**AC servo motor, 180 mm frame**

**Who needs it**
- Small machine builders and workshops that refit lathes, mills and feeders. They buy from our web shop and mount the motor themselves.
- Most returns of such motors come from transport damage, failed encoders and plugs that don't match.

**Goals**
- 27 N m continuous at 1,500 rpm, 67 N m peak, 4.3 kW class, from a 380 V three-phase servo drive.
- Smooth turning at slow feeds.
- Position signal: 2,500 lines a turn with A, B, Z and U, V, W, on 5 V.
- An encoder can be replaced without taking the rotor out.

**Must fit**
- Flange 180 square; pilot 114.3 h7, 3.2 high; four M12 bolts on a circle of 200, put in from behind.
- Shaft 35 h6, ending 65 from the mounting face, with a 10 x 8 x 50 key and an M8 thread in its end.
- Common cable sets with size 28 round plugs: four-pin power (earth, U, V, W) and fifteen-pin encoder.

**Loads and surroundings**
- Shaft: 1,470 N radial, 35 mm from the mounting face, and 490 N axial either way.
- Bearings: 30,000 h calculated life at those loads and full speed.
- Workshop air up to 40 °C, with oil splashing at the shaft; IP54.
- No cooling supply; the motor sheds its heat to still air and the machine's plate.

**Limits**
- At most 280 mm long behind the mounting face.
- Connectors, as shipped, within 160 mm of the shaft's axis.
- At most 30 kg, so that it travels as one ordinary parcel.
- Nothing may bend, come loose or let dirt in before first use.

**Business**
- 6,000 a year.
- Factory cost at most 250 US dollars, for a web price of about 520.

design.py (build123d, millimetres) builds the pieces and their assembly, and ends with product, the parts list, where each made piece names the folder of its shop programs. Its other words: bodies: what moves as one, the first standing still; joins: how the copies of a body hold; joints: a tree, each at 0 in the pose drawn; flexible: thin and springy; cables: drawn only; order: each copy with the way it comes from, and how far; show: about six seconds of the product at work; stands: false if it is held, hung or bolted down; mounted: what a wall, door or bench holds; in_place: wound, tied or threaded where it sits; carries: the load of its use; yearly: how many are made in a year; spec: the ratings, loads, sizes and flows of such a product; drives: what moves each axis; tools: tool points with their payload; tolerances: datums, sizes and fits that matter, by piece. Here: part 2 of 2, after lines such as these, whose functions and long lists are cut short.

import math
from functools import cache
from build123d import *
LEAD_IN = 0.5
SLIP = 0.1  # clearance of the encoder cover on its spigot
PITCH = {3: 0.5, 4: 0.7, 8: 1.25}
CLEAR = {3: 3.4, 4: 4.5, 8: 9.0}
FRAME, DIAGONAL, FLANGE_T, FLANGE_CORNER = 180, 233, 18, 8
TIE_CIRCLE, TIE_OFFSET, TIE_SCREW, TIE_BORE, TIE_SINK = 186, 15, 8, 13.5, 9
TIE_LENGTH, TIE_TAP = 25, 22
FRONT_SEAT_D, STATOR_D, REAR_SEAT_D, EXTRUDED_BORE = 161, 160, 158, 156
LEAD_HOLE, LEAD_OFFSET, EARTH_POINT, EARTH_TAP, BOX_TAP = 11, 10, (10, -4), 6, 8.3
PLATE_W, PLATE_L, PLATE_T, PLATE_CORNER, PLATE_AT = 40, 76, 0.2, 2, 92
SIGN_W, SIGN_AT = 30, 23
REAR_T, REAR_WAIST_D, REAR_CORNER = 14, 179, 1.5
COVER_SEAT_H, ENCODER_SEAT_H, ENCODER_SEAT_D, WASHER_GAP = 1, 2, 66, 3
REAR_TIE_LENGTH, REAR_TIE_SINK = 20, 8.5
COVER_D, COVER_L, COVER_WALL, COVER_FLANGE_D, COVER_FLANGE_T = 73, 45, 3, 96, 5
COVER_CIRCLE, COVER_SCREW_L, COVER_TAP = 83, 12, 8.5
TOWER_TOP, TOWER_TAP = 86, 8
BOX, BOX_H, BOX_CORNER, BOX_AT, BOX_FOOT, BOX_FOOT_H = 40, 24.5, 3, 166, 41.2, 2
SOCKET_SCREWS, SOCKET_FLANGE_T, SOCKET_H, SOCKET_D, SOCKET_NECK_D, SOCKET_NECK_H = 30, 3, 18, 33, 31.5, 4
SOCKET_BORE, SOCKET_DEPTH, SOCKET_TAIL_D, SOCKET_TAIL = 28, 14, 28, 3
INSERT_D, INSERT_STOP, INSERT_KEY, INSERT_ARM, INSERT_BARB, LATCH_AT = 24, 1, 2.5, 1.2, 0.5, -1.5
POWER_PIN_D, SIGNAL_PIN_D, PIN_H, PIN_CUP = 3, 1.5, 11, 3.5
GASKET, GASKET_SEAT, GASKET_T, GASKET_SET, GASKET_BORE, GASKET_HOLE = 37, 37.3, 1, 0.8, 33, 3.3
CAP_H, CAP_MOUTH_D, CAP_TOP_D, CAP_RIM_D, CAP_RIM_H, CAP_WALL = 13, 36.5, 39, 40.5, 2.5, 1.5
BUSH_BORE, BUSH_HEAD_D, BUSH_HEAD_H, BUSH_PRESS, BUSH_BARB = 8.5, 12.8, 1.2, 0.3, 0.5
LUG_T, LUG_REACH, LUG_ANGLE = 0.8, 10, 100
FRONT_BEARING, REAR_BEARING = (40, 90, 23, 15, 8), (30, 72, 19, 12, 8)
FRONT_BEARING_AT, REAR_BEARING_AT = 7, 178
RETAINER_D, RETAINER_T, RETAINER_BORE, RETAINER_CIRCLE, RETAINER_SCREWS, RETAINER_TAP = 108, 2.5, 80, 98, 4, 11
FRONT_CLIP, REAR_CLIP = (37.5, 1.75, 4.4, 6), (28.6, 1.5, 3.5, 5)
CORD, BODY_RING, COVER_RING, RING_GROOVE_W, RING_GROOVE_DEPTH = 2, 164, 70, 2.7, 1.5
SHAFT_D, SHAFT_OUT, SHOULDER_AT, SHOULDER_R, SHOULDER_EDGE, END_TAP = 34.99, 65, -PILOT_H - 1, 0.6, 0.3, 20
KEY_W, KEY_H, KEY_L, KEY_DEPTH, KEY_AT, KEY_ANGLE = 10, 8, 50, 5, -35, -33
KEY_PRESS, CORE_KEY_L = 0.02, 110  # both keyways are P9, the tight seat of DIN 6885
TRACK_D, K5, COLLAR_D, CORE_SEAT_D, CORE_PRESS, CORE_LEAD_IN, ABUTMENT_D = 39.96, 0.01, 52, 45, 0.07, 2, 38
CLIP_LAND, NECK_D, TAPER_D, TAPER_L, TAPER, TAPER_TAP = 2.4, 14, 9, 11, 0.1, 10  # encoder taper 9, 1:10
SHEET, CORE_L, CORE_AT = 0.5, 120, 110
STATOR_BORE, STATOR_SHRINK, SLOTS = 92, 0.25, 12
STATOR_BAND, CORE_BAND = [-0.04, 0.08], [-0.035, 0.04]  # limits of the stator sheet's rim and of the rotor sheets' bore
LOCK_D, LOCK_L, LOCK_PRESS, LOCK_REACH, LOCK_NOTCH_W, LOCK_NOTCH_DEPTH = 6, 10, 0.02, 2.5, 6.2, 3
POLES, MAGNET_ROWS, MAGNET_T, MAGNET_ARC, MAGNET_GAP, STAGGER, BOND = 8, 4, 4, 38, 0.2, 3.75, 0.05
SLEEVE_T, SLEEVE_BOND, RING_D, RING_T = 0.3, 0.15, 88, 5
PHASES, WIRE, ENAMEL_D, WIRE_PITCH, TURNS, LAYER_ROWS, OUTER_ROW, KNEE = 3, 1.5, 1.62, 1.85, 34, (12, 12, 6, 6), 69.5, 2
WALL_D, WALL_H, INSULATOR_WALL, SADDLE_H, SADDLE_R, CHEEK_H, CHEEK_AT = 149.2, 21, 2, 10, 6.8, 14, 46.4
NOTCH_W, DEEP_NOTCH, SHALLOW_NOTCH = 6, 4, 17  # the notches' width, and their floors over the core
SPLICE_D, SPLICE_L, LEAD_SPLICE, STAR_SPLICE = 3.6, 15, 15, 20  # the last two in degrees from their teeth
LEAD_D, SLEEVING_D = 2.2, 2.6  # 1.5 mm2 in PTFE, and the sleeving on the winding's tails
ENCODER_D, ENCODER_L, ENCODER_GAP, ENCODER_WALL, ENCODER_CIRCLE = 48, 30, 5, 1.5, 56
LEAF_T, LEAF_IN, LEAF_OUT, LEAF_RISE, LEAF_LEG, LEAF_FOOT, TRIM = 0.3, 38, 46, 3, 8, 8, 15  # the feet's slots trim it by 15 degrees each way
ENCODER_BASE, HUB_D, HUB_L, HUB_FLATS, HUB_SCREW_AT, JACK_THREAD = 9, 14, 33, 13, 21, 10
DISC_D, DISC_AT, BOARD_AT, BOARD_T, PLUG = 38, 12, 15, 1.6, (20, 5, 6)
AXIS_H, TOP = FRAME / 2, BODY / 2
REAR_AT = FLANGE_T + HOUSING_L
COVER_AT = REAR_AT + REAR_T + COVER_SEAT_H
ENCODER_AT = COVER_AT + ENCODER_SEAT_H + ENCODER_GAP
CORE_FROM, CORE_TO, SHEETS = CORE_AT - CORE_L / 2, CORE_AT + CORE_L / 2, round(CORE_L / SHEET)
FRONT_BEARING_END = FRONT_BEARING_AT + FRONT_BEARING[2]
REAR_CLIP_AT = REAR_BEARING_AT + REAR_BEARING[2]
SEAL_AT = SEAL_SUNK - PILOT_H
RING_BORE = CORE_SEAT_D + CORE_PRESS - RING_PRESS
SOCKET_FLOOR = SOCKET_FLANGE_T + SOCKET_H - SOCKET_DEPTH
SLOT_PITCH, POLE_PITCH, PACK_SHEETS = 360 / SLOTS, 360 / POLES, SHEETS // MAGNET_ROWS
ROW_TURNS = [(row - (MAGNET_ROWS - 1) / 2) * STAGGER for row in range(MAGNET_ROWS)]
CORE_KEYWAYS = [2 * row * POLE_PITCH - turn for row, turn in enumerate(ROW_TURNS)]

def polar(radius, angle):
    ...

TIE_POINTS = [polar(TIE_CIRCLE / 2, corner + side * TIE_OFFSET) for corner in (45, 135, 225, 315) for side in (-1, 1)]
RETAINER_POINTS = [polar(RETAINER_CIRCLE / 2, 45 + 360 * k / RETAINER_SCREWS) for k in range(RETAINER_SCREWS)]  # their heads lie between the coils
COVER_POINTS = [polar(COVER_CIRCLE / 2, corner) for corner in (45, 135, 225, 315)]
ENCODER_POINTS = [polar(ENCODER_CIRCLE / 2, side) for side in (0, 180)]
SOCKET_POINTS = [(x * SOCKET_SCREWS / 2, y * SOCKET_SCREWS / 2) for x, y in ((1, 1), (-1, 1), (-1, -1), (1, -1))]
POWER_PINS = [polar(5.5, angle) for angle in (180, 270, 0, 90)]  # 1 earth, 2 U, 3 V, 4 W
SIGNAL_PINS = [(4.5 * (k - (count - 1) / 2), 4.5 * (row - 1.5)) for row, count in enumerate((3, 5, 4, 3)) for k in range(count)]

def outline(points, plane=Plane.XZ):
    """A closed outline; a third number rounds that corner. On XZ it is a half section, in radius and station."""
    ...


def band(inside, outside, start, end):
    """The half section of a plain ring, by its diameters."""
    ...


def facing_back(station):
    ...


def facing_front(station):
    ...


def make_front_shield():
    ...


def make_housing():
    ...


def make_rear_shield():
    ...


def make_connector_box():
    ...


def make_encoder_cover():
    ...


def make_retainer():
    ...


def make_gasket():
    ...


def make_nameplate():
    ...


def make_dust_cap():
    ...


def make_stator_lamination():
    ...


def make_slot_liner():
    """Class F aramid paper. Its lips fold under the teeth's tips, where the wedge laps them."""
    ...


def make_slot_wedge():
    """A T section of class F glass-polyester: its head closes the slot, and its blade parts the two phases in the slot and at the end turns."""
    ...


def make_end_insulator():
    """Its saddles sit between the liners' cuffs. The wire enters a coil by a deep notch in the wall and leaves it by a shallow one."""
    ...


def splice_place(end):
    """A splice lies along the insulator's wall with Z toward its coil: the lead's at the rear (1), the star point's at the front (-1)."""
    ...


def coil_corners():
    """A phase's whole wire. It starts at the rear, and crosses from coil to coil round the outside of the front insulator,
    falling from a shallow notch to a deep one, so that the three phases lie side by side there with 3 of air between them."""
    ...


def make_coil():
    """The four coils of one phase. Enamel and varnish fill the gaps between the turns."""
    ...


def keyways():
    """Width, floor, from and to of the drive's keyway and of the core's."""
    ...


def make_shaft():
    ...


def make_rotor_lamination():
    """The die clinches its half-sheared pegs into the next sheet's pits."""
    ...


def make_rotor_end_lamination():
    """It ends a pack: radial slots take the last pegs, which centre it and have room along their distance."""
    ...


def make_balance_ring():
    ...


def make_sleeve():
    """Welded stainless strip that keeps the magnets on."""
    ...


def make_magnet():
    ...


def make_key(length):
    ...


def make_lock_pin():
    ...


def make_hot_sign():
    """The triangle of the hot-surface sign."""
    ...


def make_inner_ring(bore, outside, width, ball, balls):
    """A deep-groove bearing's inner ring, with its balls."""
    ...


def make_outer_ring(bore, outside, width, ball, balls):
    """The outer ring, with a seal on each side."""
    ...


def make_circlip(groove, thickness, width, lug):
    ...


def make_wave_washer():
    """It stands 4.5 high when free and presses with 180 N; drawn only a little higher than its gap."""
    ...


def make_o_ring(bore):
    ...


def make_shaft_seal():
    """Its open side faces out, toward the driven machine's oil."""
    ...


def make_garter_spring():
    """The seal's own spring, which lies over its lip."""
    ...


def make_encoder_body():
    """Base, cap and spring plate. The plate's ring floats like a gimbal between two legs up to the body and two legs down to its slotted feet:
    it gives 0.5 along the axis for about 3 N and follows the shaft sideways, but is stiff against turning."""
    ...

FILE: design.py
def make_encoder_hub():
    """Hollow taper shaft with the glass disc of 2500 lines. Its end stands out of the cap with two flats, by which it is turned to the poles
    and held while its screw is tightened; an M10 screw in its mouth jacks it off the taper, against the slackened screw's head."""
    r = HUB_D / 2
    with BuildPart() as hub:
        revolve(outline([(TAPER_D / 2, 0), (r, 0), (r, DISC_AT), (DISC_D / 2, DISC_AT), (DISC_D / 2, DISC_AT + 1), (r, DISC_AT + 1), (r, HUB_L), (0, HUB_L),
                         (0, TAPER_L + 1), ((TAPER_D - TAPER * (TAPER_L + 1)) / 2, TAPER_L + 1)]), Axis.Z)
        with Locations(facing_back(HUB_L)):
            CounterBoreHole(CLEAR[4] / 2, JACK_THREAD / 2, HUB_L - HUB_SCREW_AT)
            with GridLocations(HUB_FLATS + r, 0, 2, 1):
                Box(r, HUB_D, 2 * (HUB_L - ENCODER_L), mode=Mode.SUBTRACT)
    return hub.part


def make_encoder_board():
    """The encoder's own board: detector array, two line drivers and the header."""
    with BuildPart() as board:
        revolve(band(HUB_D + 2, ENCODER_D - 2 * ENCODER_WALL, 0, BOARD_T), Axis.Z)
        with Locations((0, -15, -0.6)):
            Box(8, 6, 1.2)
        with Locations((0, 0, BOARD_T + 0.75)), GridLocations(28, 0, 2, 1):
            Box(4, 10, 1.5)
        with Locations((0, ENCODER_D / 2 - 7.5, BOARD_T + PLUG[1] / 2)):
            Box(PLUG[0], 5, PLUG[1])
    return board.part


def make_encoder_plug():
    with BuildPart() as plug:
        Box(*PLUG, align=(Align.CENTER, Align.CENTER, Align.MIN))
        with Locations((PLUG[0] / 4, PLUG[1] / 2, 0)):
            Box(1.5, 2, PLUG[2], align=(Align.CENTER, Align.CENTER, Align.MIN), mode=Mode.SUBTRACT)  # keyway
    return plug.part


def socket_shell():
    """A round receptacle; a rib in its mouth keys the plug."""
    top, r = SOCKET_FLANGE_T + SOCKET_H, SOCKET_D / 2
    neck, bore = SOCKET_FLANGE_T + SOCKET_NECK_H, SOCKET_BORE / 2
    with BuildPart() as socket:
        with BuildSketch():
            RectangleRounded(BOX - 0.6, BOX - 0.6, BOX_CORNER + 1)
        extrude(amount=SOCKET_FLANGE_T)
        fillet(socket.edges().group_by(Axis.Z)[-1], 0.8)
        revolve(outline([(0, -SOCKET_TAIL), (SOCKET_TAIL_D / 2, -SOCKET_TAIL), (SOCKET_TAIL_D / 2, 1), (SOCKET_NECK_D / 2, 1), (SOCKET_NECK_D / 2, neck), (r, neck + 0.75),
                         (r, top - 0.75), (r - 0.75, top), (bore, top), (bore, SOCKET_FLOOR), (0, SOCKET_FLOOR)]), Axis.Z)
        fillet(socket.edges(Select.NEW).group_by(Axis.Z)[-1], 1.2)
        with Locations((0, -bore, SOCKET_FLOOR)):
            Box(2.5, 3, SOCKET_DEPTH - 1, align=(Align.CENTER, Align.CENTER, Align.MIN))
        with Locations(*SOCKET_POINTS):
            Hole(CLEAR[3] / 2)
    return socket.part


def make_encoder_socket():
    with BuildPart() as socket:
        add(socket_shell())
        with Locations(*SIGNAL_PINS):
            Hole(SIGNAL_PIN_D / 2)
    return socket.part


def make_power_socket():
    """It takes its insert from behind: a lead-in, a keyway, a groove for the latches and a stop."""
    r, stop = (INSERT_D + SLIP) / 2, SOCKET_FLOOR - INSERT_STOP
    with BuildPart() as socket:
        add(socket_shell())
        revolve(outline([(0, -SOCKET_TAIL), (r + LEAD_IN, -SOCKET_TAIL), (r, LEAD_IN - SOCKET_TAIL), (r, stop), (r - INSERT_STOP, stop), (r - INSERT_STOP, SOCKET_FLOOR),
                         (0, SOCKET_FLOOR)]), Axis.Z, mode=Mode.SUBTRACT)
        revolve(band(0, 2 * (r + INSERT_BARB), LATCH_AT, LATCH_AT + 3), Axis.Z, mode=Mode.SUBTRACT)
        with BuildSketch(Plane.XY.offset(-SOCKET_TAIL)), Locations((0, -r)):
            Rectangle(INSERT_KEY + SLIP, 2)
        extrude(amount=SOCKET_TAIL + stop, mode=Mode.SUBTRACT)
    return socket.part


def make_power_insert():
    """The keyed plug in which the four power leads end. Their crimped pins click into it, and it into the socket; pinching its two latches frees it."""
    r, stop, back = INSERT_D / 2, SOCKET_FLOOR - INSERT_STOP, -SOCKET_TAIL - PIN_CUP
    with BuildPart() as insert:
        revolve(outline([(0, LATCH_AT), (r + INSERT_BARB, LATCH_AT), (r + INSERT_BARB, LATCH_AT + 0.5), (r, LATCH_AT + 2.5), (0, LATCH_AT + 2.5)]), Axis.Z)
        Box(2 * INSERT_D, 5, INSERT_D, mode=Mode.INTERSECT)
        revolve(outline([(0, back), (r, back), (r, stop), (r - INSERT_STOP, stop), (r - INSERT_STOP, SOCKET_FLOOR, 0.4), (0, SOCKET_FLOOR)]), Axis.Z)
        with BuildSketch(Plane.XY.offset(back)), Locations((0, -r)):
            Rectangle(INSERT_KEY, 1.8)
        extrude(amount=stop - 1 - back)
        with BuildSketch(Plane.XY.offset(back)), GridLocations(INSERT_D - 3 * INSERT_ARM, 0, 2, 1):
            Rectangle(INSERT_ARM, INSERT_D)
        extrude(amount=stop - 1 - back, mode=Mode.SUBTRACT)
        with Locations(facing_front(back)), Locations(*POWER_PINS):
            CounterBoreHole(POWER_PIN_D / 2, POWER_PIN_D / 2 + 0.3, PIN_CUP)
    return insert.part


def make_pin(d):
    """A contact with the barrel for its wire."""
    tip = SOCKET_FLOOR + PIN_H
    with BuildPart() as pin:
        revolve(outline([(0, -SOCKET_TAIL - PIN_CUP), (d / 2 + 0.3, -SOCKET_TAIL - PIN_CUP), (d / 2 + 0.3, -SOCKET_TAIL), (d / 2, -SOCKET_TAIL), (d / 2, tip, d / 3), (0, tip)]), Axis.Z)
    return pin.part


def make_lead_bush():
    """Its barb opens under the housing's wall."""
    r, neck = (LEAD_HOLE + BUSH_PRESS) / 2, TOP - REAR_SEAT_D / 2 + 0.3
    with BuildPart() as bush:
        revolve(outline([(BUSH_BORE / 2, -neck - 1.2, 0.4), (r - 0.4, -neck - 1.2), (LEAD_HOLE / 2 + BUSH_BARB, -neck), (r, -neck), (r, 0), (BUSH_HEAD_D / 2, 0),
                         (BUSH_HEAD_D / 2, BUSH_HEAD_H), (BUSH_BORE / 2, BUSH_HEAD_H, 0.8)]), Axis.Z)
    return bush.part


def make_splice():
    """A crimp barrel in its insulating sleeve: the winding's wire enters at +Z, the lead at -Z."""
    end = SPLICE_L / 2
    with BuildPart() as splice:
        revolve(outline([(0, -end), (SPLICE_D / 2, -end, 0.6), (SPLICE_D / 2, end, 0.6), (WIRE / 2, end), (WIRE / 2, 0.5), (0, 0.5)]), Axis.Z)
    return splice.part


def make_earth_lug():
    """A ring terminal with its barrel bent up."""
    with BuildPart() as lug:
        with BuildSketch():
            Circle(4)
            with Locations((LUG_REACH / 2, 0)):
                Rectangle(LUG_REACH, 4)
            Circle(CLEAR[4] / 2 - 0.1, mode=Mode.SUBTRACT)
        extrude(amount=LUG_T)
        with Locations((LUG_REACH - 2, 0, 0)):
            Cylinder(2.2, 5, align=(Align.CENTER, Align.CENTER, Align.MIN))
    return lug.part


def make_toothed_washer():
    with BuildPart() as washer:
        with BuildSketch():
            Circle(4)
            Circle(CLEAR[4] / 2 - 0.1, mode=Mode.SUBTRACT)
            with PolarLocations(4, 8):
                Rectangle(1.8, 1, mode=Mode.SUBTRACT)
        extrude(amount=0.5)
    return washer.part


def shank(d, length):
    tip = PITCH[d] * 0.6
    return [(0, -length), (d / 2 - tip, -length), (d / 2, tip - length), (d / 2, 0)]


def make_cap_screw(d, length):
    """ISO 4762."""
    head, key = {4: (7, 3), 8: (13, 6)}[d]
    with BuildPart() as screw:
        revolve(outline([*shank(d, length), (head / 2, 0), (head / 2, 0.9 * d), (head / 2 - 0.1 * d, d), (0, d)]), Axis.Z)
        with BuildSketch(Plane.XY.offset(d)):
            RegularPolygon(key / 2, 6, major_radius=False)
        extrude(amount=-0.55 * d, mode=Mode.SUBTRACT)
    return screw.part


def make_button_screw(length):
    """ISO 7380, M4."""
    with BuildPart() as screw:
        revolve(outline([*shank(4, length), (3.8, 0), (3.8, 0.4), (2.7, 2.2, 1.8), (0, 2.2)]), Axis.Z)
        with BuildSketch(Plane.XY.offset(2.2)):
            RegularPolygon(1.25, 6, major_radius=False)
        extrude(amount=-1.3, mode=Mode.SUBTRACT)
    return screw.part


def make_pan_screw(d, length):
    """ISO 7045, cross recess."""
    head, height = {3: (5.6, 2.4), 4: (8, 3.1)}[d]
    with BuildPart() as screw:
        revolve(outline([*shank(d, length), (head / 2, 0), (head / 2, height, 0.6 * height), (0, height)]), Axis.Z)
        with BuildSketch(Plane.XY.offset(height)):
            Rectangle(d, d / 4)
            Rectangle(d / 4, d)
        extrude(amount=-height / 2, mode=Mode.SUBTRACT)
    return screw.part


# ---------------------------------------------------------------- places

MOTOR = Plane((0, 0, AXIS_H), x_dir=(-1, 0, 0), z_dir=(0, 1, 0)).location
ROTOR = MOTOR * Rot(0, 0, KEY_ANGLE)
BOX_SEAT = Pos(0, BOX_AT, AXIS_H + TOP)
POWER_SEAT = BOX_SEAT * Pos(0, 0, BOX_H)
SIGNAL_SEAT = Pos(0, COVER_AT + BOX / 2, AXIS_H + TOWER_TOP)
EARTH_SEAT = BOX_SEAT * Pos(*EARTH_POINT)
PLUG_SEAT = Pos(0, ENCODER_AT + BOARD_AT + BOARD_T + PLUG[1] / 2, AXIS_H + ENCODER_D / 2 - 5)
FLIP = Rot(180, 0, 0)


def at(station, x=0, y=0):
    return MOTOR * Pos(x, y, station)


def on_tooth(k):
    """U, V and W begin at the first three teeth, so that their leads point toward the bush."""
    return at(CORE_AT) * Rot(0, 0, k * SLOT_PITCH)


def key_place(floor, start, end):
    return ROTOR * Location(Plane((floor, 0, (start + end) / 2), x_dir=(0, 0, 1), z_dir=(1, 0, 0)))


def rotor_sheet_place(row, k):
    return ROTOR * Pos(0, 0, CORE_FROM + (row * PACK_SHEETS + k) * SHEET) * Rot(0, 0, -CORE_KEYWAYS[row])


def magnet_place(row, pole):
    return ROTOR * Pos(0, 0, CORE_FROM + row * CORE_L / MAGNET_ROWS) * Rot(0, 0, (pole + 0.5) * POLE_PITCH - MAGNET_ARC / 2 + ROW_TURNS[row])


if __name__ == "__main__":
    stator_sheet, rotor_sheet, end_sheet = make_stator_lamination(), make_rotor_lamination(), make_rotor_end_lamination()
    coil, liner, wedge, insulator, splice = make_coil(), make_slot_liner(), make_slot_wedge(), make_end_insulator(), make_splice()
    magnet, balance_ring, body_ring, gasket = make_magnet(), make_balance_ring(), make_o_ring(BODY_RING), make_gasket()
    front_screw, rear_screw, cover_screw = make_cap_screw(TIE_SCREW, TIE_LENGTH), make_cap_screw(TIE_SCREW, REAR_TIE_LENGTH), make_cap_screw(4, COVER_SCREW_L)
    retainer_screw, box_screw, socket_screw, leaf_screw = make_button_screw(12), make_pan_screw(3, 35), make_pan_screw(3, 10), make_pan_screw(3, 5)
    power_pin, signal_pin, dust_cap = make_pin(POWER_PIN_D), make_pin(SIGNAL_PIN_D), make_dust_cap()
    assembly = Compound(children=[
        at(FLANGE_T) * make_housing(),  # Housing-1
        at(0) * make_front_shield(),  # Front shield-1
        at(REAR_AT) * make_rear_shield(),  # Rear shield-1
        at(COVER_AT) * make_encoder_cover(),  # Encoder cover-1
        at(FRONT_BEARING_END) * make_retainer(),  # Bearing retainer-1
        *[at(CORE_FROM + k * SHEET) * stator_sheet for k in range(SHEETS)],  # Stator lamination
        *[on_tooth(k + 0.5) * liner for k in range(SLOTS)],  # Slot liner
        *[place * insulator for place in (at(CORE_FROM) * FLIP, at(CORE_TO))],  # End insulator
        *[on_tooth(phase) * coil for phase in range(PHASES)],  # Coil
        *[on_tooth(k + 0.5) * wedge for k in range(SLOTS)],  # Slot wedge
        *[on_tooth(phase) * splice_place(end) * splice for end in (1, -1) for phase in range(PHASES)],  # Splice
        ROTOR * make_shaft(),  # Shaft-1
        key_place(*keyways()[0][1:]) * make_key(KEY_L),  # Key-1
        key_place(*keyways()[1][1:]) * make_key(CORE_KEY_L),  # Core key-1
        *[rotor_sheet_place(row, k) * rotor_sheet for row in range(MAGNET_ROWS) for k in range(PACK_SHEETS - 1)],  # Rotor lamination
        *[rotor_sheet_place(row, PACK_SHEETS - 1) * end_sheet for row in range(MAGNET_ROWS)],  # Rotor end lamination
        *[magnet_place(row, pole) * magnet for row in range(MAGNET_ROWS) for pole in range(0, POLES, 2)],  # North magnet
        *[magnet_place(row, pole) * magnet for row in range(MAGNET_ROWS) for pole in range(1, POLES, 2)],  # South magnet
        *[at(station) * balance_ring for station in (CORE_FROM - RING_T, CORE_TO)],  # Balance ring
        at(CORE_FROM) * make_sleeve(),  # Rotor sleeve-1
        at(FRONT_BEARING_AT) * make_inner_ring(*FRONT_BEARING),  # Front bearing inner ring-1
        at(FRONT_BEARING_AT) * make_outer_ring(*FRONT_BEARING),  # Front bearing outer ring-1
        at(REAR_BEARING_AT) * make_inner_ring(*REAR_BEARING),  # Rear bearing inner ring-1
        at(REAR_BEARING_AT) * make_outer_ring(*REAR_BEARING),  # Rear bearing outer ring-1
        at(FRONT_BEARING_AT - FRONT_CLIP[1]) * make_circlip(*FRONT_CLIP),  # Front circlip-1
        at(REAR_CLIP_AT) * make_circlip(*REAR_CLIP),  # Rear circlip-1
        at(REAR_CLIP_AT + WASHER_GAP / 2) * make_wave_washer(),  # Wave washer-1
        at(SEAL_AT) * make_shaft_seal(),  # Shaft seal-1
        at(SEAL_AT) * make_garter_spring(),  # Garter spring-1
        *[at(station) * body_ring for station in (FLANGE_T - RING_GROOVE_DEPTH / 2, REAR_AT + RING_GROOVE_DEPTH / 2)],  # Shield O-ring
        at(COVER_AT + RING_GROOVE_DEPTH / 2) * make_o_ring(COVER_RING),  # Cover O-ring-1
        *[at(TIE_SINK, *p) * FLIP * front_screw for p in TIE_POINTS],  # Front screw
        *[at(REAR_AT + REAR_T - REAR_TIE_SINK, *p) * rear_screw for p in TIE_POINTS],  # Rear screw
        *[at(FRONT_BEARING_END + RETAINER_T, *p) * retainer_screw for p in RETAINER_POINTS],  # Retainer screw
        *[at(COVER_AT + COVER_FLANGE_T, *p) * cover_screw for p in COVER_POINTS],  # Cover screw
        at(ENCODER_AT) * make_encoder_body(),  # Encoder body-1
        at(ENCODER_AT) * make_encoder_hub(),  # Encoder hub-1
        at(ENCODER_AT + BOARD_AT) * make_encoder_board(),  # Encoder board-1
        PLUG_SEAT * make_encoder_plug(),  # Encoder plug-1
        at(ENCODER_AT + HUB_SCREW_AT) * make_cap_screw(4, 16),  # Hub screw-1
        *[at(ENCODER_AT - ENCODER_GAP + LEAF_T, *p) * leaf_screw for p in ENCODER_POINTS],  # Encoder screw
        BOX_SEAT * make_connector_box(),  # Connector box-1
        *[seat * Pos(0, 0, way * GASKET_SET / 2) * gasket for seat, way in ((BOX_SEAT, 1), (POWER_SEAT, -1), (SIGNAL_SEAT, -1))],  # Gasket
        POWER_SEAT * make_power_socket(),  # Power socket-1
        POWER_SEAT * make_power_insert(),  # Power insert-1
        *[POWER_SEAT * Pos(*p) * power_pin for p in POWER_PINS],  # Power pin
        SIGNAL_SEAT * make_encoder_socket(),  # Encoder socket-1
        *[SIGNAL_SEAT * Pos(*p) * signal_pin for p in SIGNAL_PINS],  # Signal pin
        *[POWER_SEAT * Pos(*p, SOCKET_FLANGE_T) * box_screw for p in SOCKET_POINTS],  # Box screw
        *[SIGNAL_SEAT * Pos(*p, SOCKET_FLANGE_T) * socket_screw for p in SOCKET_POINTS],  # Socket screw
        BOX_SEAT * Pos(0, LEAD_OFFSET, 0) * make_lead_bush(),  # Lead bush-1
        EARTH_SEAT * make_toothed_washer(),  # Toothed washer-1
        EARTH_SEAT * Pos(0, 0, 0.5) * Rot(0, 0, LUG_ANGLE) * make_earth_lug(),  # Earth lug-1
        EARTH_SEAT * Pos(0, 0, 0.5 + LUG_T) * make_pan_screw(4, 6),  # Earth screw-1
        *[seat * Pos(0, 0, SOCKET_FLANGE_T + SOCKET_H + CAP_WALL - CAP_H) * dust_cap for seat in (POWER_SEAT, SIGNAL_SEAT)],  # Dust cap
        Pos(0, PLATE_AT, AXIS_H + STATOR_D / 2 - LOCK_REACH) * make_lock_pin(),  # Lock pin-1
        Pos(0, SIGN_AT, AXIS_H + TOP) * make_hot_sign(),  # Hot sign-1
        Pos(0, PLATE_AT, AXIS_H + TOP) * make_nameplate(),  # Nameplate-1
    ])


# ---------------------------------------------------------------- wiring

# Earth, U, V and W wind round the box, so that the socket lifts 25 and its insert can be plugged and unplugged: radius, angle and height
BOX_LOOPS = [[(13.5, 70, 11.5), (15.5, 115, 8), (11.5, 155, 9)], [(15, 140, 5), (15.5, 205, 7), (12.5, 240, 10.5)],
             [(13, 160, 3.5), (14, 225, 4), (9.5, 280, 10.5)], [(9, 225, 3.5), (15, 285, 5.5), (12.5, 345, 11)]]
# Heights over the core's ends at which the leads and the star links of U and V pass the other splices
LEAD_LEVELS, STAR_LEVELS = (11.5, 9), (2, 4.5)
# The encoder's wires fold in the tower, so that the cover comes off with its socket: rearward, and below the socket
TOWER_FOLDS = [(11, -49), (-11, -37), (11, -25)]


def through(place, way):
    """A point of a cable, at a place's origin, with its direction in that place's frame."""
    return ["frame", list(place.position), list((place * Pos(*way)).position - place.position)]


def from_splice(phase, end):
    return through(on_tooth(phase) * splice_place(end) * Pos(0, 0, -SPLICE_L / 2), (0, 0, -1))


def tail_sleeving(phase, end):
    """Class F glass sleeving of 4 kV covers the wire from the insulator's notch into the splice, the only place where it comes within 3 of the housing."""
    _, (knee, _), (inside, _) = coil_corners()[::end][:3]
    way = (knee - inside).normalized()
    radial = [through(on_tooth(phase) * Pos(point), tuple(way)) for point in (inside + way * KNEE, knee - way * KNEE)]
    mouth = through(on_tooth(phase) * splice_place(end) * Pos(0, 0, SPLICE_L / 2), (0, 0, -1))
    return {"d": SLEEVING_D, "finish": "white plastic", "through": [*radial, mouth]}


def on_wall(angle, height, end, way=(0, 1, 0)):
    """A point of a lead that is laid round the outside of an insulator's wall, which keeps it from the rotor. At the front it lies over the crossovers."""
    r = (WALL_D + LEAD_D) / 2 + LEAD_D * (end < 0)
    return through(on_tooth(angle / SLOT_PITCH) * Pos(r, 0, end * (CORE_L / 2 + height)), way)


def star_link(phase):
    """From the splice at the end of U or V, past its neighbours, and back into the splice at the end of W."""
    first, last = (STAR_SPLICE + (k - PHASES) * SLOT_PITCH for k in (phase, PHASES - 1))
    laid = [on_wall(angle, STAR_LEVELS[phase], -1) for angle in range(round(first) + 22, round(last) + 10, 15)]
    turn = on_wall(last + 15 - 2 * phase, (STAR_LEVELS[phase] + SHALLOW_NOTCH + 1) / 2, -1, (0, 0, -1))
    home = through(on_tooth(PHASES - 1) * splice_place(-1) * Pos(0, 0, -SPLICE_L / 2), (0, 0, 1))
    return {"d": LEAD_D, "finish": "white plastic", "through": [from_splice(phase, -1), *laid, turn, home]}


def cup(seat, pin):
    return through(seat * Pos(*pin, -SOCKET_TAIL - PIN_CUP), (0, 0, 1))


def to_power_pin(start, pin):
    """From a point over the box's floor, round its loop, to the pin's cup."""
    places = [start, *[(*polar(r, angle), height) for r, angle, height in BOX_LOOPS[pin]], (*POWER_PINS[pin], BOX_H - SOCKET_TAIL - PIN_CUP)]
    loop = [through(BOX_SEAT * Pos(*here), tuple((Vector(after) - Vector(before)).normalized())) for before, here, after in zip(places, places[1:], places[2:])]
    return [through(BOX_SEAT * Pos(*start), (0, 0, 1)), *loop, cup(POWER_SEAT, POWER_PINS[pin])]


def phase_lead(phase):
    """From its splice, past the others, up through the bush."""
    x, y = 1, (1 - phase) * (LEAD_D + 0.2)
    first = LEAD_SPLICE + round(phase * SLOT_PITCH)
    laid = [on_wall(angle, LEAD_LEVELS[phase], 1) for angle in range(first + 20, 81, 15)] + [on_wall(86, BOX_AT + LEAD_OFFSET + y - CORE_TO, 1)]
    in_bush = through(BOX_SEAT * Pos(x, LEAD_OFFSET + y, REAR_SEAT_D / 2 + 3 - TOP), (0, 0, 1))
    return {"d": LEAD_D, "finish": ("red plastic", "yellow plastic", "blue plastic")[phase],
            "through": [from_splice(phase, 1), *laid, in_bush, *to_power_pin((x, LEAD_OFFSET + y, 0), phase + 1)]}


def earth_lead():
    x, y = polar(LUG_REACH - 2, LUG_ANGLE)
    return {"d": LEAD_D, "finish": "green plastic", "through": to_power_pin((EARTH_POINT[0] + x, EARTH_POINT[1] + y, 5.5), 0)}


def encoder_wire(way, pin):
    x = 1.25 * (way - 7)
    folds = [through(SIGNAL_SEAT * Pos(x, *fold), (0, 0, 1)) for fold in TOWER_FOLDS]
    return {"d": 1, "finish": "grey plastic", "through": [through(PLUG_SEAT * Pos(x, 0, PLUG[2]), (0, 0, 1)), *folds, cup(SIGNAL_SEAT, pin)]}


def copies(piece, count=1):
    return [f"{piece}-{k + 1}" for k in range(count)]


def put(names, way, travel):
    return {"put": names if isinstance(names, list) else [names], "from": way, "travel": travel}


def stacked(sheets):
    return [{"put": sheets[:1]}] + [put(name, REAR, 5) for name in sheets[1:]]


FRONT, REAR, UP, DOWN = [0, -1, 0], [0, 1, 0], [0, 0, 1], [0, 0, -1]
STATOR_SHEETS, INSULATORS = copies("Stator lamination", SHEETS), copies("End insulator", 2)
PACKS = [[*copies("Rotor lamination", (row + 1) * (PACK_SHEETS - 1))[1 - PACK_SHEETS:], f"Rotor end lamination-{row + 1}"] for row in range(MAGNET_ROWS)]
PACK_MAGNETS = [[f"{pole} magnet-{row * POLES // 2 + k + 1}" for k in range(POLES // 2) for pole in ("North", "South")] for row in range(MAGNET_ROWS)]
ROTOR_SHEETS, MAGNETS = sum(PACKS, []), sum(PACK_MAGNETS, [])
ENCODER = "incremental encoder 48 mm, 2500 lines with UVW, 9 mm taper hub, slotted spring plate, 5 V 0.2 A"
POWER_INSERT, SIGNAL_SOCKET = "keyed snap-in insert, size 28, with 4 crimp pins, 500 V 30 A", "round receptacle YD28, 15 pins, 5 A"
MAGNET, SEAL = "NdFeB arc magnet N38SH, R44.75 x 4 x 29.8, nickel plated, magnetised radially", "radial shaft seal TC 40x60x7"

product = {
    "name": "AC servo motor, 180 frame, 27 N m",
    "yearly": 6000,
    "pieces": {
        "Housing": {"folder": "housing", "material": "aluminium 6063-T6", "finish": "#1b1c22 paint"},
        "Front shield": {"folder": "front_shield", "material": "aluminium A356", "finish": "aluminium", "inside": "#1b1c22 paint"},
        "Rear shield": {"folder": "rear_shield", "material": "aluminium A356", "finish": "#1b1c22 paint"},
        "Encoder cover": {"folder": "encoder_cover", "material": "aluminium A380", "finish": "#1b1c22 paint"},
        "Connector box": {"folder": "connector_box", "material": "aluminium A380", "finish": "#1b1c22 paint"},
        "Bearing retainer": {"folder": "retainer", "material": "mild steel S235", "finish": "zinc steel"},
        "Stator lamination": {"folder": "stator_lamination", "material": "electrical steel M400-50A", "finish": "steel"},
        "Slot liner": {"folder": "slot_liner", "material": "aramid paper", "finish": "white plastic"},
        "End insulator": {"folder": "end_insulator", "material": "PPS-GF40", "finish": "#d8cfb4 plastic"},
        "Coil": {"folder": "coil", "material": "copper", "finish": "copper", "flexible": True},
        "Slot wedge": {"folder": "slot_wedge", "material": "pultruded GRP", "finish": "white plastic"},
        "Shaft": {"folder": "shaft", "material": "steel C45", "finish": "steel"},
        "Rotor lamination": {"folder": "rotor_lamination", "material": "electrical steel M400-50A", "finish": "steel"},
        "Rotor end lamination": {"folder": "rotor_end_lamination", "material": "electrical steel M400-50A", "finish": "steel"},
        "Balance ring": {"folder": "balance_ring", "material": "brass C360", "finish": "brass"},
        "Rotor sleeve": {"folder": "sleeve", "material": "stainless steel 304", "finish": "stainless steel"},
        "Gasket": {"folder": "gasket", "material": "rubber NBR", "finish": "black rubber"},
        "Dust cap": {"folder": "dust_cap", "material": "TPE", "finish": "white plastic"},
        "Nameplate": {"folder": "nameplate", "material": "PET", "finish": "#b4b4b0 plastic"},
        "North magnet": {"bought": f"{MAGNET}, north outside", "material": "NdFeB", "finish": "nickel", "grams": 25},
        "South magnet": {"bought": f"{MAGNET}, south outside", "material": "NdFeB", "finish": "nickel", "grams": 25},
        "Key": {"bought": "parallel key DIN 6885 A 10x8x50", "material": "steel C45", "finish": "steel", "grams": 30},

        "Core key": {"bought": "parallel key DIN 6885 A 10x8x110", "material": "steel C45", "finish": "steel", "grams": 67},
        "Splice": {"bought": "crimp splice for enamelled wire, in a class F shrink sleeve, 600 V 30 A", "material": "copper", "finish": "white plastic", "grams": 0.8},
        "Front bearing inner ring": {"bought": "ball bearing 6308-2RS", "material": "bearing steel 100Cr6", "finish": "steel", "grams": 310},
        "Front bearing outer ring": {"bought": "ball bearing 6308-2RS", "material": "bearing steel 100Cr6", "finish": "steel", "grams": 320},
        "Rear bearing inner ring": {"bought": "ball bearing 6306-2RS", "material": "bearing steel 100Cr6", "finish": "steel", "grams": 170},
        "Rear bearing outer ring": {"bought": "ball bearing 6306-2RS", "material": "bearing steel 100Cr6", "finish": "steel", "grams": 180},
        "Front circlip": {"bought": "circlip DIN 471 40x1.75", "material": "spring steel", "finish": "blackened steel", "grams": 6, "flexible": True},
        "Rear circlip": {"bought": "circlip DIN 471 30x1.5", "material": "spring steel", "finish": "blackened steel", "grams": 3.3, "flexible": True},
        "Wave washer": {"bought": "wave spring washer 62x71x0.8, 4.5 free, 180 N at 3", "material": "spring steel", "finish": "blackened steel", "grams": 6, "flexible": True},
        "Shaft seal": {"bought": SEAL, "material": "rubber NBR", "finish": "black rubber", "grams": 15},
        "Garter spring": {"bought": SEAL, "material": "spring steel", "finish": "steel", "grams": 1},
        "Shield O-ring": {"bought": "ORING 164x2", "material": "rubber NBR"},
        "Cover O-ring": {"bought": "ORING 70x2", "material": "rubber NBR"},
        "Front screw": {"bought": "ISO4762 M8x25", "finish": "blackened steel"},
        "Rear screw": {"bought": "ISO4762 M8x20", "finish": "blackened steel"},
        "Retainer screw": {"bought": "ISO7380 M4x12"},
        "Cover screw": {"bought": "ISO4762 M4x12"},
        "Hub screw": {"bought": "ISO4762 M4x16"},
        "Encoder screw": {"bought": "ISO7045 M3x5"},
        "Box screw": {"bought": "ISO7045 M3x35"},
        "Socket screw": {"bought": "ISO7045 M3x10"},
        "Earth screw": {"bought": "ISO7045 M4x6"},
        "Encoder body": {"bought": ENCODER, "material": "aluminium", "finish": "dark grey plastic", "grams": 75},
        "Encoder hub": {"bought": ENCODER, "material": "stainless steel 303", "finish": "steel", "grams": 22,
                        "threads": [{"male": False, "d": JACK_THREAD, "pitch": 1.5, "from": [0, 0, HUB_L], "to": [0, 0, HUB_SCREW_AT + 3]}]},
        "Encoder board": {"bought": ENCODER, "material": "FR4", "finish": "green plastic", "grams": 8},
        "Encoder plug": {"bought": "keyed and latching crimp plug, 15 ways, 1.25 pitch", "material": "PA6", "finish": "white plastic", "grams": 1},
        "Power socket": {"bought": "round receptacle shell, size 28, for a snap-in insert", "material": "zinc", "finish": "black paint", "grams": 55},
        "Power insert": {"bought": POWER_INSERT, "material": "PA6 V0", "finish": "black plastic", "grams": 7},
        "Power pin": {"bought": POWER_INSERT, "material": "brass", "finish": "brass", "grams": 1.6},
        "Encoder socket": {"bought": SIGNAL_SOCKET, "material": "zinc", "finish": "black paint", "grams": 62},
        "Signal pin": {"bought": SIGNAL_SOCKET, "material": "brass", "finish": "brass", "grams": 0.4},
        "Lead bush": {"bought": "barbed grommet 11 x 8.5", "material": "silicone", "finish": "white rubber", "grams": 0.6},
        "Earth lug": {"bought": "ring terminal M4, 1.5 mm2", "material": "copper", "finish": "tin", "grams": 1},
        "Toothed washer": {"bought": "toothed washer DIN 6797 A 4.3", "material": "spring steel", "finish": "zinc steel", "grams": 0.1},
        "Lock pin": {"bought": "hardened dowel pin 6 m6 x 10", "material": "bearing steel 100Cr6", "finish": "steel", "grams": 2.2},
        "Hot sign": {"bought": "hot-surface sign ISO 7010 W017, 30 mm triangle, polyester film for 120 C", "material": "PET", "finish": "yellow plastic", "grams": 0.1},
    },
    "bodies": {
        "frame": ["Housing-1"],
        "rotor": ["Shaft-1", "Key-1", "Core key-1", *ROTOR_SHEETS, *MAGNETS, *copies("Balance ring", 2), "Rotor sleeve-1", "Front bearing inner ring-1",
                  "Rear bearing inner ring-1", "Front circlip-1", "Rear circlip-1", "Encoder hub-1", "Hub screw-1"],
    },
    # All screws go in with thread locker, which stands in no join
    "joins": [
        *[[a, b, "weld"] for a, b in zip(STATOR_SHEETS, STATOR_SHEETS[1:])],  # TIG seams along the notches
        *[[sheet, "Housing-1", "press"] for sheet in STATOR_SHEETS],  # shrunk in
        *[[name, STATOR_SHEETS[SHEETS // 2], "glue"] for name in copies("Slot liner", SLOTS)],
        *[[name, sheet, "glue"] for name, sheet in zip(INSULATORS, (STATOR_SHEETS[0], STATOR_SHEETS[-1]))],
        *[[name, insulator, "glue"] for name in copies("Coil", PHASES) for insulator in INSULATORS],
        *[[wedge, liner, "glue"] for wedge, liner in zip(copies("Slot wedge", SLOTS), copies("Slot liner", SLOTS))],
        *[[name, f"Coil-{k % PHASES + 1}", "crimp"] for k, name in enumerate(copies("Splice", 2 * PHASES))],
        *[[a, b, "crimp"] for pack in PACKS for a, b in zip(pack, pack[1:])],  # the interlocks
        *[[sheet, "Shaft-1", "press"] for sheet in ROTOR_SHEETS],
        *[[name, pack[PACK_SHEETS // 2], "glue"] for pack, magnets in zip(PACKS, PACK_MAGNETS) for name in magnets],
        *[[name, "Rotor sleeve-1", "glue"] for name in MAGNETS],
        *[[name, "Shaft-1", "press"] for name in ("Balance ring-1", "Balance ring-2", "Front bearing inner ring-1", "Rear bearing inner ring-1", "Key-1", "Core key-1")],
        ["Shaft seal-1", "Front shield-1", "press"],
        ["Lead bush-1", "Housing-1", "press"],
        ["Encoder plug-1", "Encoder body-1", "press"],  # it latches on the board's header
        ["Power insert-1", "Power socket-1", "snap"],
        ["Dust cap-1", "Power socket-1", "press"],
        ["Dust cap-2", "Encoder socket-1", "press"],
        ["Lock pin-1", "Housing-1", "press"],
        ["Hot sign-1", "Housing-1", "glue"],
        ["Nameplate-1", "Housing-1", "glue"],
    ],
    "joints": [{"name": "shaft", "type": "hinge", "on": "frame", "moves": "rotor", "at": [0, FRONT_BEARING_AT + FRONT_BEARING[2] / 2, AXIS_H], "axis": FRONT}],
    # 136 turns a phase under 1 T, with a winding factor of 0.83 (stagger included), give 160 V per 1000 rpm and 2.65 N m/A: 27 N m at 10 A, 67 N m at 26 A.
    "drives": [{"joint": "shaft", "by": [STATOR_SHEETS[SHEETS // 2], "North magnet-9"], "rated": 27, "peak": 67, "speed": 9000, "brake": False}],
    "tools": [{"on": "Shaft-1", "at": [0, KEY_AT, AXIS_H], "payload_kg": 150}],
    # Earth: power pin 1 to the lug on the housing; shields, cover, box and sockets reach it by bare joint faces, rims and screws.
    # Signal rail: 5 V, 0.2 A from the drive's encoder input; pins 2 and 3 supply, 4 to 9 A, B, Z, 10 to 15 U, V, W, 1 screen; all to the encoder's plug.
    # The motor has no brake, fan, fuse or stop button: the drive limits its current, trips on overload and stops it.
    "cables": [
        *[phase_lead(phase) for phase in range(PHASES)],
        *[star_link(phase) for phase in range(PHASES - 1)],
        *[tail_sleeving(phase, end) for phase in range(PHASES) for end in (1, -1)],
        earth_lead(),
        *[encoder_wire(way, pin) for way, pin in enumerate(sorted(SIGNAL_PINS))],
    ],
    "order": [
        {"group": "stator", "steps": [
            *stacked(STATOR_SHEETS),
            put(copies("Slot liner", SLOTS), REAR, 130),
            put(INSULATORS[0], FRONT, 10),
            put(INSULATORS[1], REAR, 10),
            *[{"put": [name], "in_place": "wound"} for name in copies("Coil", PHASES)],  # by a needle, through the slots' mouths
            put(copies("Slot wedge", SLOTS), REAR, 150),
            # Leads and star links are crimped on, then the stator is varnished and baked
            *[put(name, through(on_tooth(k % PHASES) * splice_place(1 if k < PHASES else -1), (0, 0, -1))[2], 10) for k, name in enumerate(copies("Splice", 2 * PHASES))],
        ]},
        # The front bearing is clamped into its shield on the bench, with the screws in the open and no magnet near
        {"group": "front end", "steps": [
            {"put": ["Front shield-1"]},
            put(["Front bearing inner ring-1", "Front bearing outer ring-1"], REAR, 30),
            put("Bearing retainer-1", REAR, 10),
            put(copies("Retainer screw", RETAINER_SCREWS), REAR, 15),
            put("Shield O-ring-1", REAR, 25),
        ]},
        *[{"group": f"pack {row + 1}", "steps": stacked(pack)} for row, pack in enumerate(PACKS)],  # each leaves the die as one
        {"group": "rotor", "steps": [
            {"put": ["Shaft-1"]},
            put("Balance ring-1", REAR, 185),  # at 200 C, so that it slides over the core's seat
            put("Core key-1", through(ROTOR, (1, 0, 0))[2], 30),
            *[put(f"@pack {row + 1}", REAR, 180) for row in range(MAGNET_ROWS)],  # at 240 C, so that they slide on
            *[put(name, through(magnet_place(row, pole), (*polar(1, MAGNET_ARC / 2), 0))[2], 12) for row in range(MAGNET_ROWS) for pole, name in enumerate(PACK_MAGNETS[row])],
            put("Balance ring-2", REAR, 60),  # pressed on cold, which spares the magnets
            put("Rotor sleeve-1", REAR, 180),
            put(["Rear bearing inner ring-1", "Rear bearing outer ring-1"], REAR, 50),
            put("Rear circlip-1", REAR, 30),
            put("@front end", FRONT, 105),  # pressed on by the inner ring, with a tube through the seal's bore
            put("Front circlip-1", FRONT, 75),
        ]},
        {"group": "rear end", "steps": [{"put": ["Rear shield-1"]}, put("Wave washer-1", FRONT, 25), put("Shield O-ring-2", FRONT, 15)]},
        {"group": "cover", "steps": [
            {"put": ["Encoder cover-1"]},
            put("Cover O-ring-1", FRONT, 5),
            put("Gasket-3", UP, 10),
            put(["Encoder socket-1", *copies("Signal pin", 15)], UP, 15),
            put(copies("Socket screw", 4), UP, 35),
        ]},
        {"group": "power socket", "steps": [{"put": ["Power socket-1"]}, put(["Power insert-1", *copies("Power pin", 4)], DOWN, 25)]},
        {"put": ["Housing-1"]},
        put("Lock pin-1", UP, 15),  # pressed in cold; the stack's notch then slides over it
        put("@stator", FRONT, 185),  # into the housing at 160 C, which then has 0.19 of play at least
        put("Lead bush-1", UP, 15),  # the leads' crimped pins pass it one by one, from the open rear end
        put("@rotor", FRONT, 210),
        put(copies("Front screw", 8), FRONT, 40),
        put("@rear end", REAR, 50),
        put(copies("Rear screw", 8), REAR, 35),
        put(["Shaft seal-1", "Garter spring-1"], FRONT, 72),
        put(["Encoder body-1", "Encoder hub-1", "Encoder board-1"], REAR, 20),
        # Phasing: 5 A of direct current from U to V and W locks the rotor on a pole. The hub is turned by its flats to where
        # track U rises with Z, and is held there while its screw draws it onto the taper
        put("Hub screw-1", REAR, 32),
        # The body is then trimmed in its slots until that edge lies within 0.25 degrees of the locked rotor, and is screwed down
        put(copies("Encoder screw", 2), REAR, 45),
        put("Encoder plug-1", UP, 10),
        put("@cover", REAR, 45),
        put(copies("Cover screw", 4), REAR, 55),
        put("Toothed washer-1", UP, 10),
        put("Earth lug-1", UP, 10),
        put("Earth screw-1", UP, 15),
        put("Gasket-1", UP, 10),
        put("Connector box-1", UP, 15),
        put("Gasket-2", UP, 10),
        put("@power socket", UP, 15),
        put(copies("Box screw", 4), UP, 60),
        put("Key-1", through(ROTOR, (1, 0, 0))[2], 12),
        put("Nameplate-1", UP, 5),
        put("Hot sign-1", UP, 5),
        put("Dust cap-1", UP, 18),
        put("Dust cap-2", UP, 18),
    ],
    "show": [{"move": {"shaft": 90}, "seconds": 0.8}, {"move": {"shaft": 270}, "seconds": 1}, {"move": {"shaft": 1080}, "seconds": 2.2, "steady": True},
             {"move": {"shaft": 0}, "seconds": 2}],
    "carries": [{"on": ["Shaft-1"], "newtons": 1470}],
    # The shrink fits: the stator in the housing, and the packs and balance rings on the shaft
    "tolerances": {
        "Housing": {"features": [{"at": [STATOR_D / 2, 0, CORE_AT - FLANGE_T], "size": "H7"}]},
        "Stator lamination": {"features": [{"at": [*polar((STATOR_D + STATOR_SHRINK) / 2, SLOT_PITCH), SHEET / 2], "size": STATOR_BAND}]},
        "Shaft": {"features": [{"at": [-(CORE_SEAT_D + CORE_PRESS) / 2, 0, CORE_TO + RING_T / 2], "size": "h6"}]},
        **{sheet: {"features": [{"at": [*polar(CORE_SEAT_D / 2, POLE_PITCH), SHEET / 2], "size": CORE_BAND}]} for sheet in ("Rotor lamination", "Rotor end lamination")},
        "Balance ring": {"features": [{"at": [RING_BORE / 2, 0, RING_T / 2], "size": "H7"}]},
    },
    "stands": False,
    "mounted": ["Front shield-1"],
    "spec": {
        "grams": 25500, "size": [FRAME, None, None], "volts": 380, "watts": 4300, "ip": 54,
        "mates": [["Front shield-1", "PCD 200"], ["Shaft-1", "M8"]],
        "loads": [{"on": "Shaft-1", "newtons": 1470, "way": [0, 0, -1], "at": [0, KEY_AT, AXIS_H]}, {"on": "Shaft-1", "newtons": 490, "way": REAR, "at": [0, -SHAFT_OUT, AXIS_H]},
                  {"joint": "shaft", "newton_metres": 67}],
    },
}
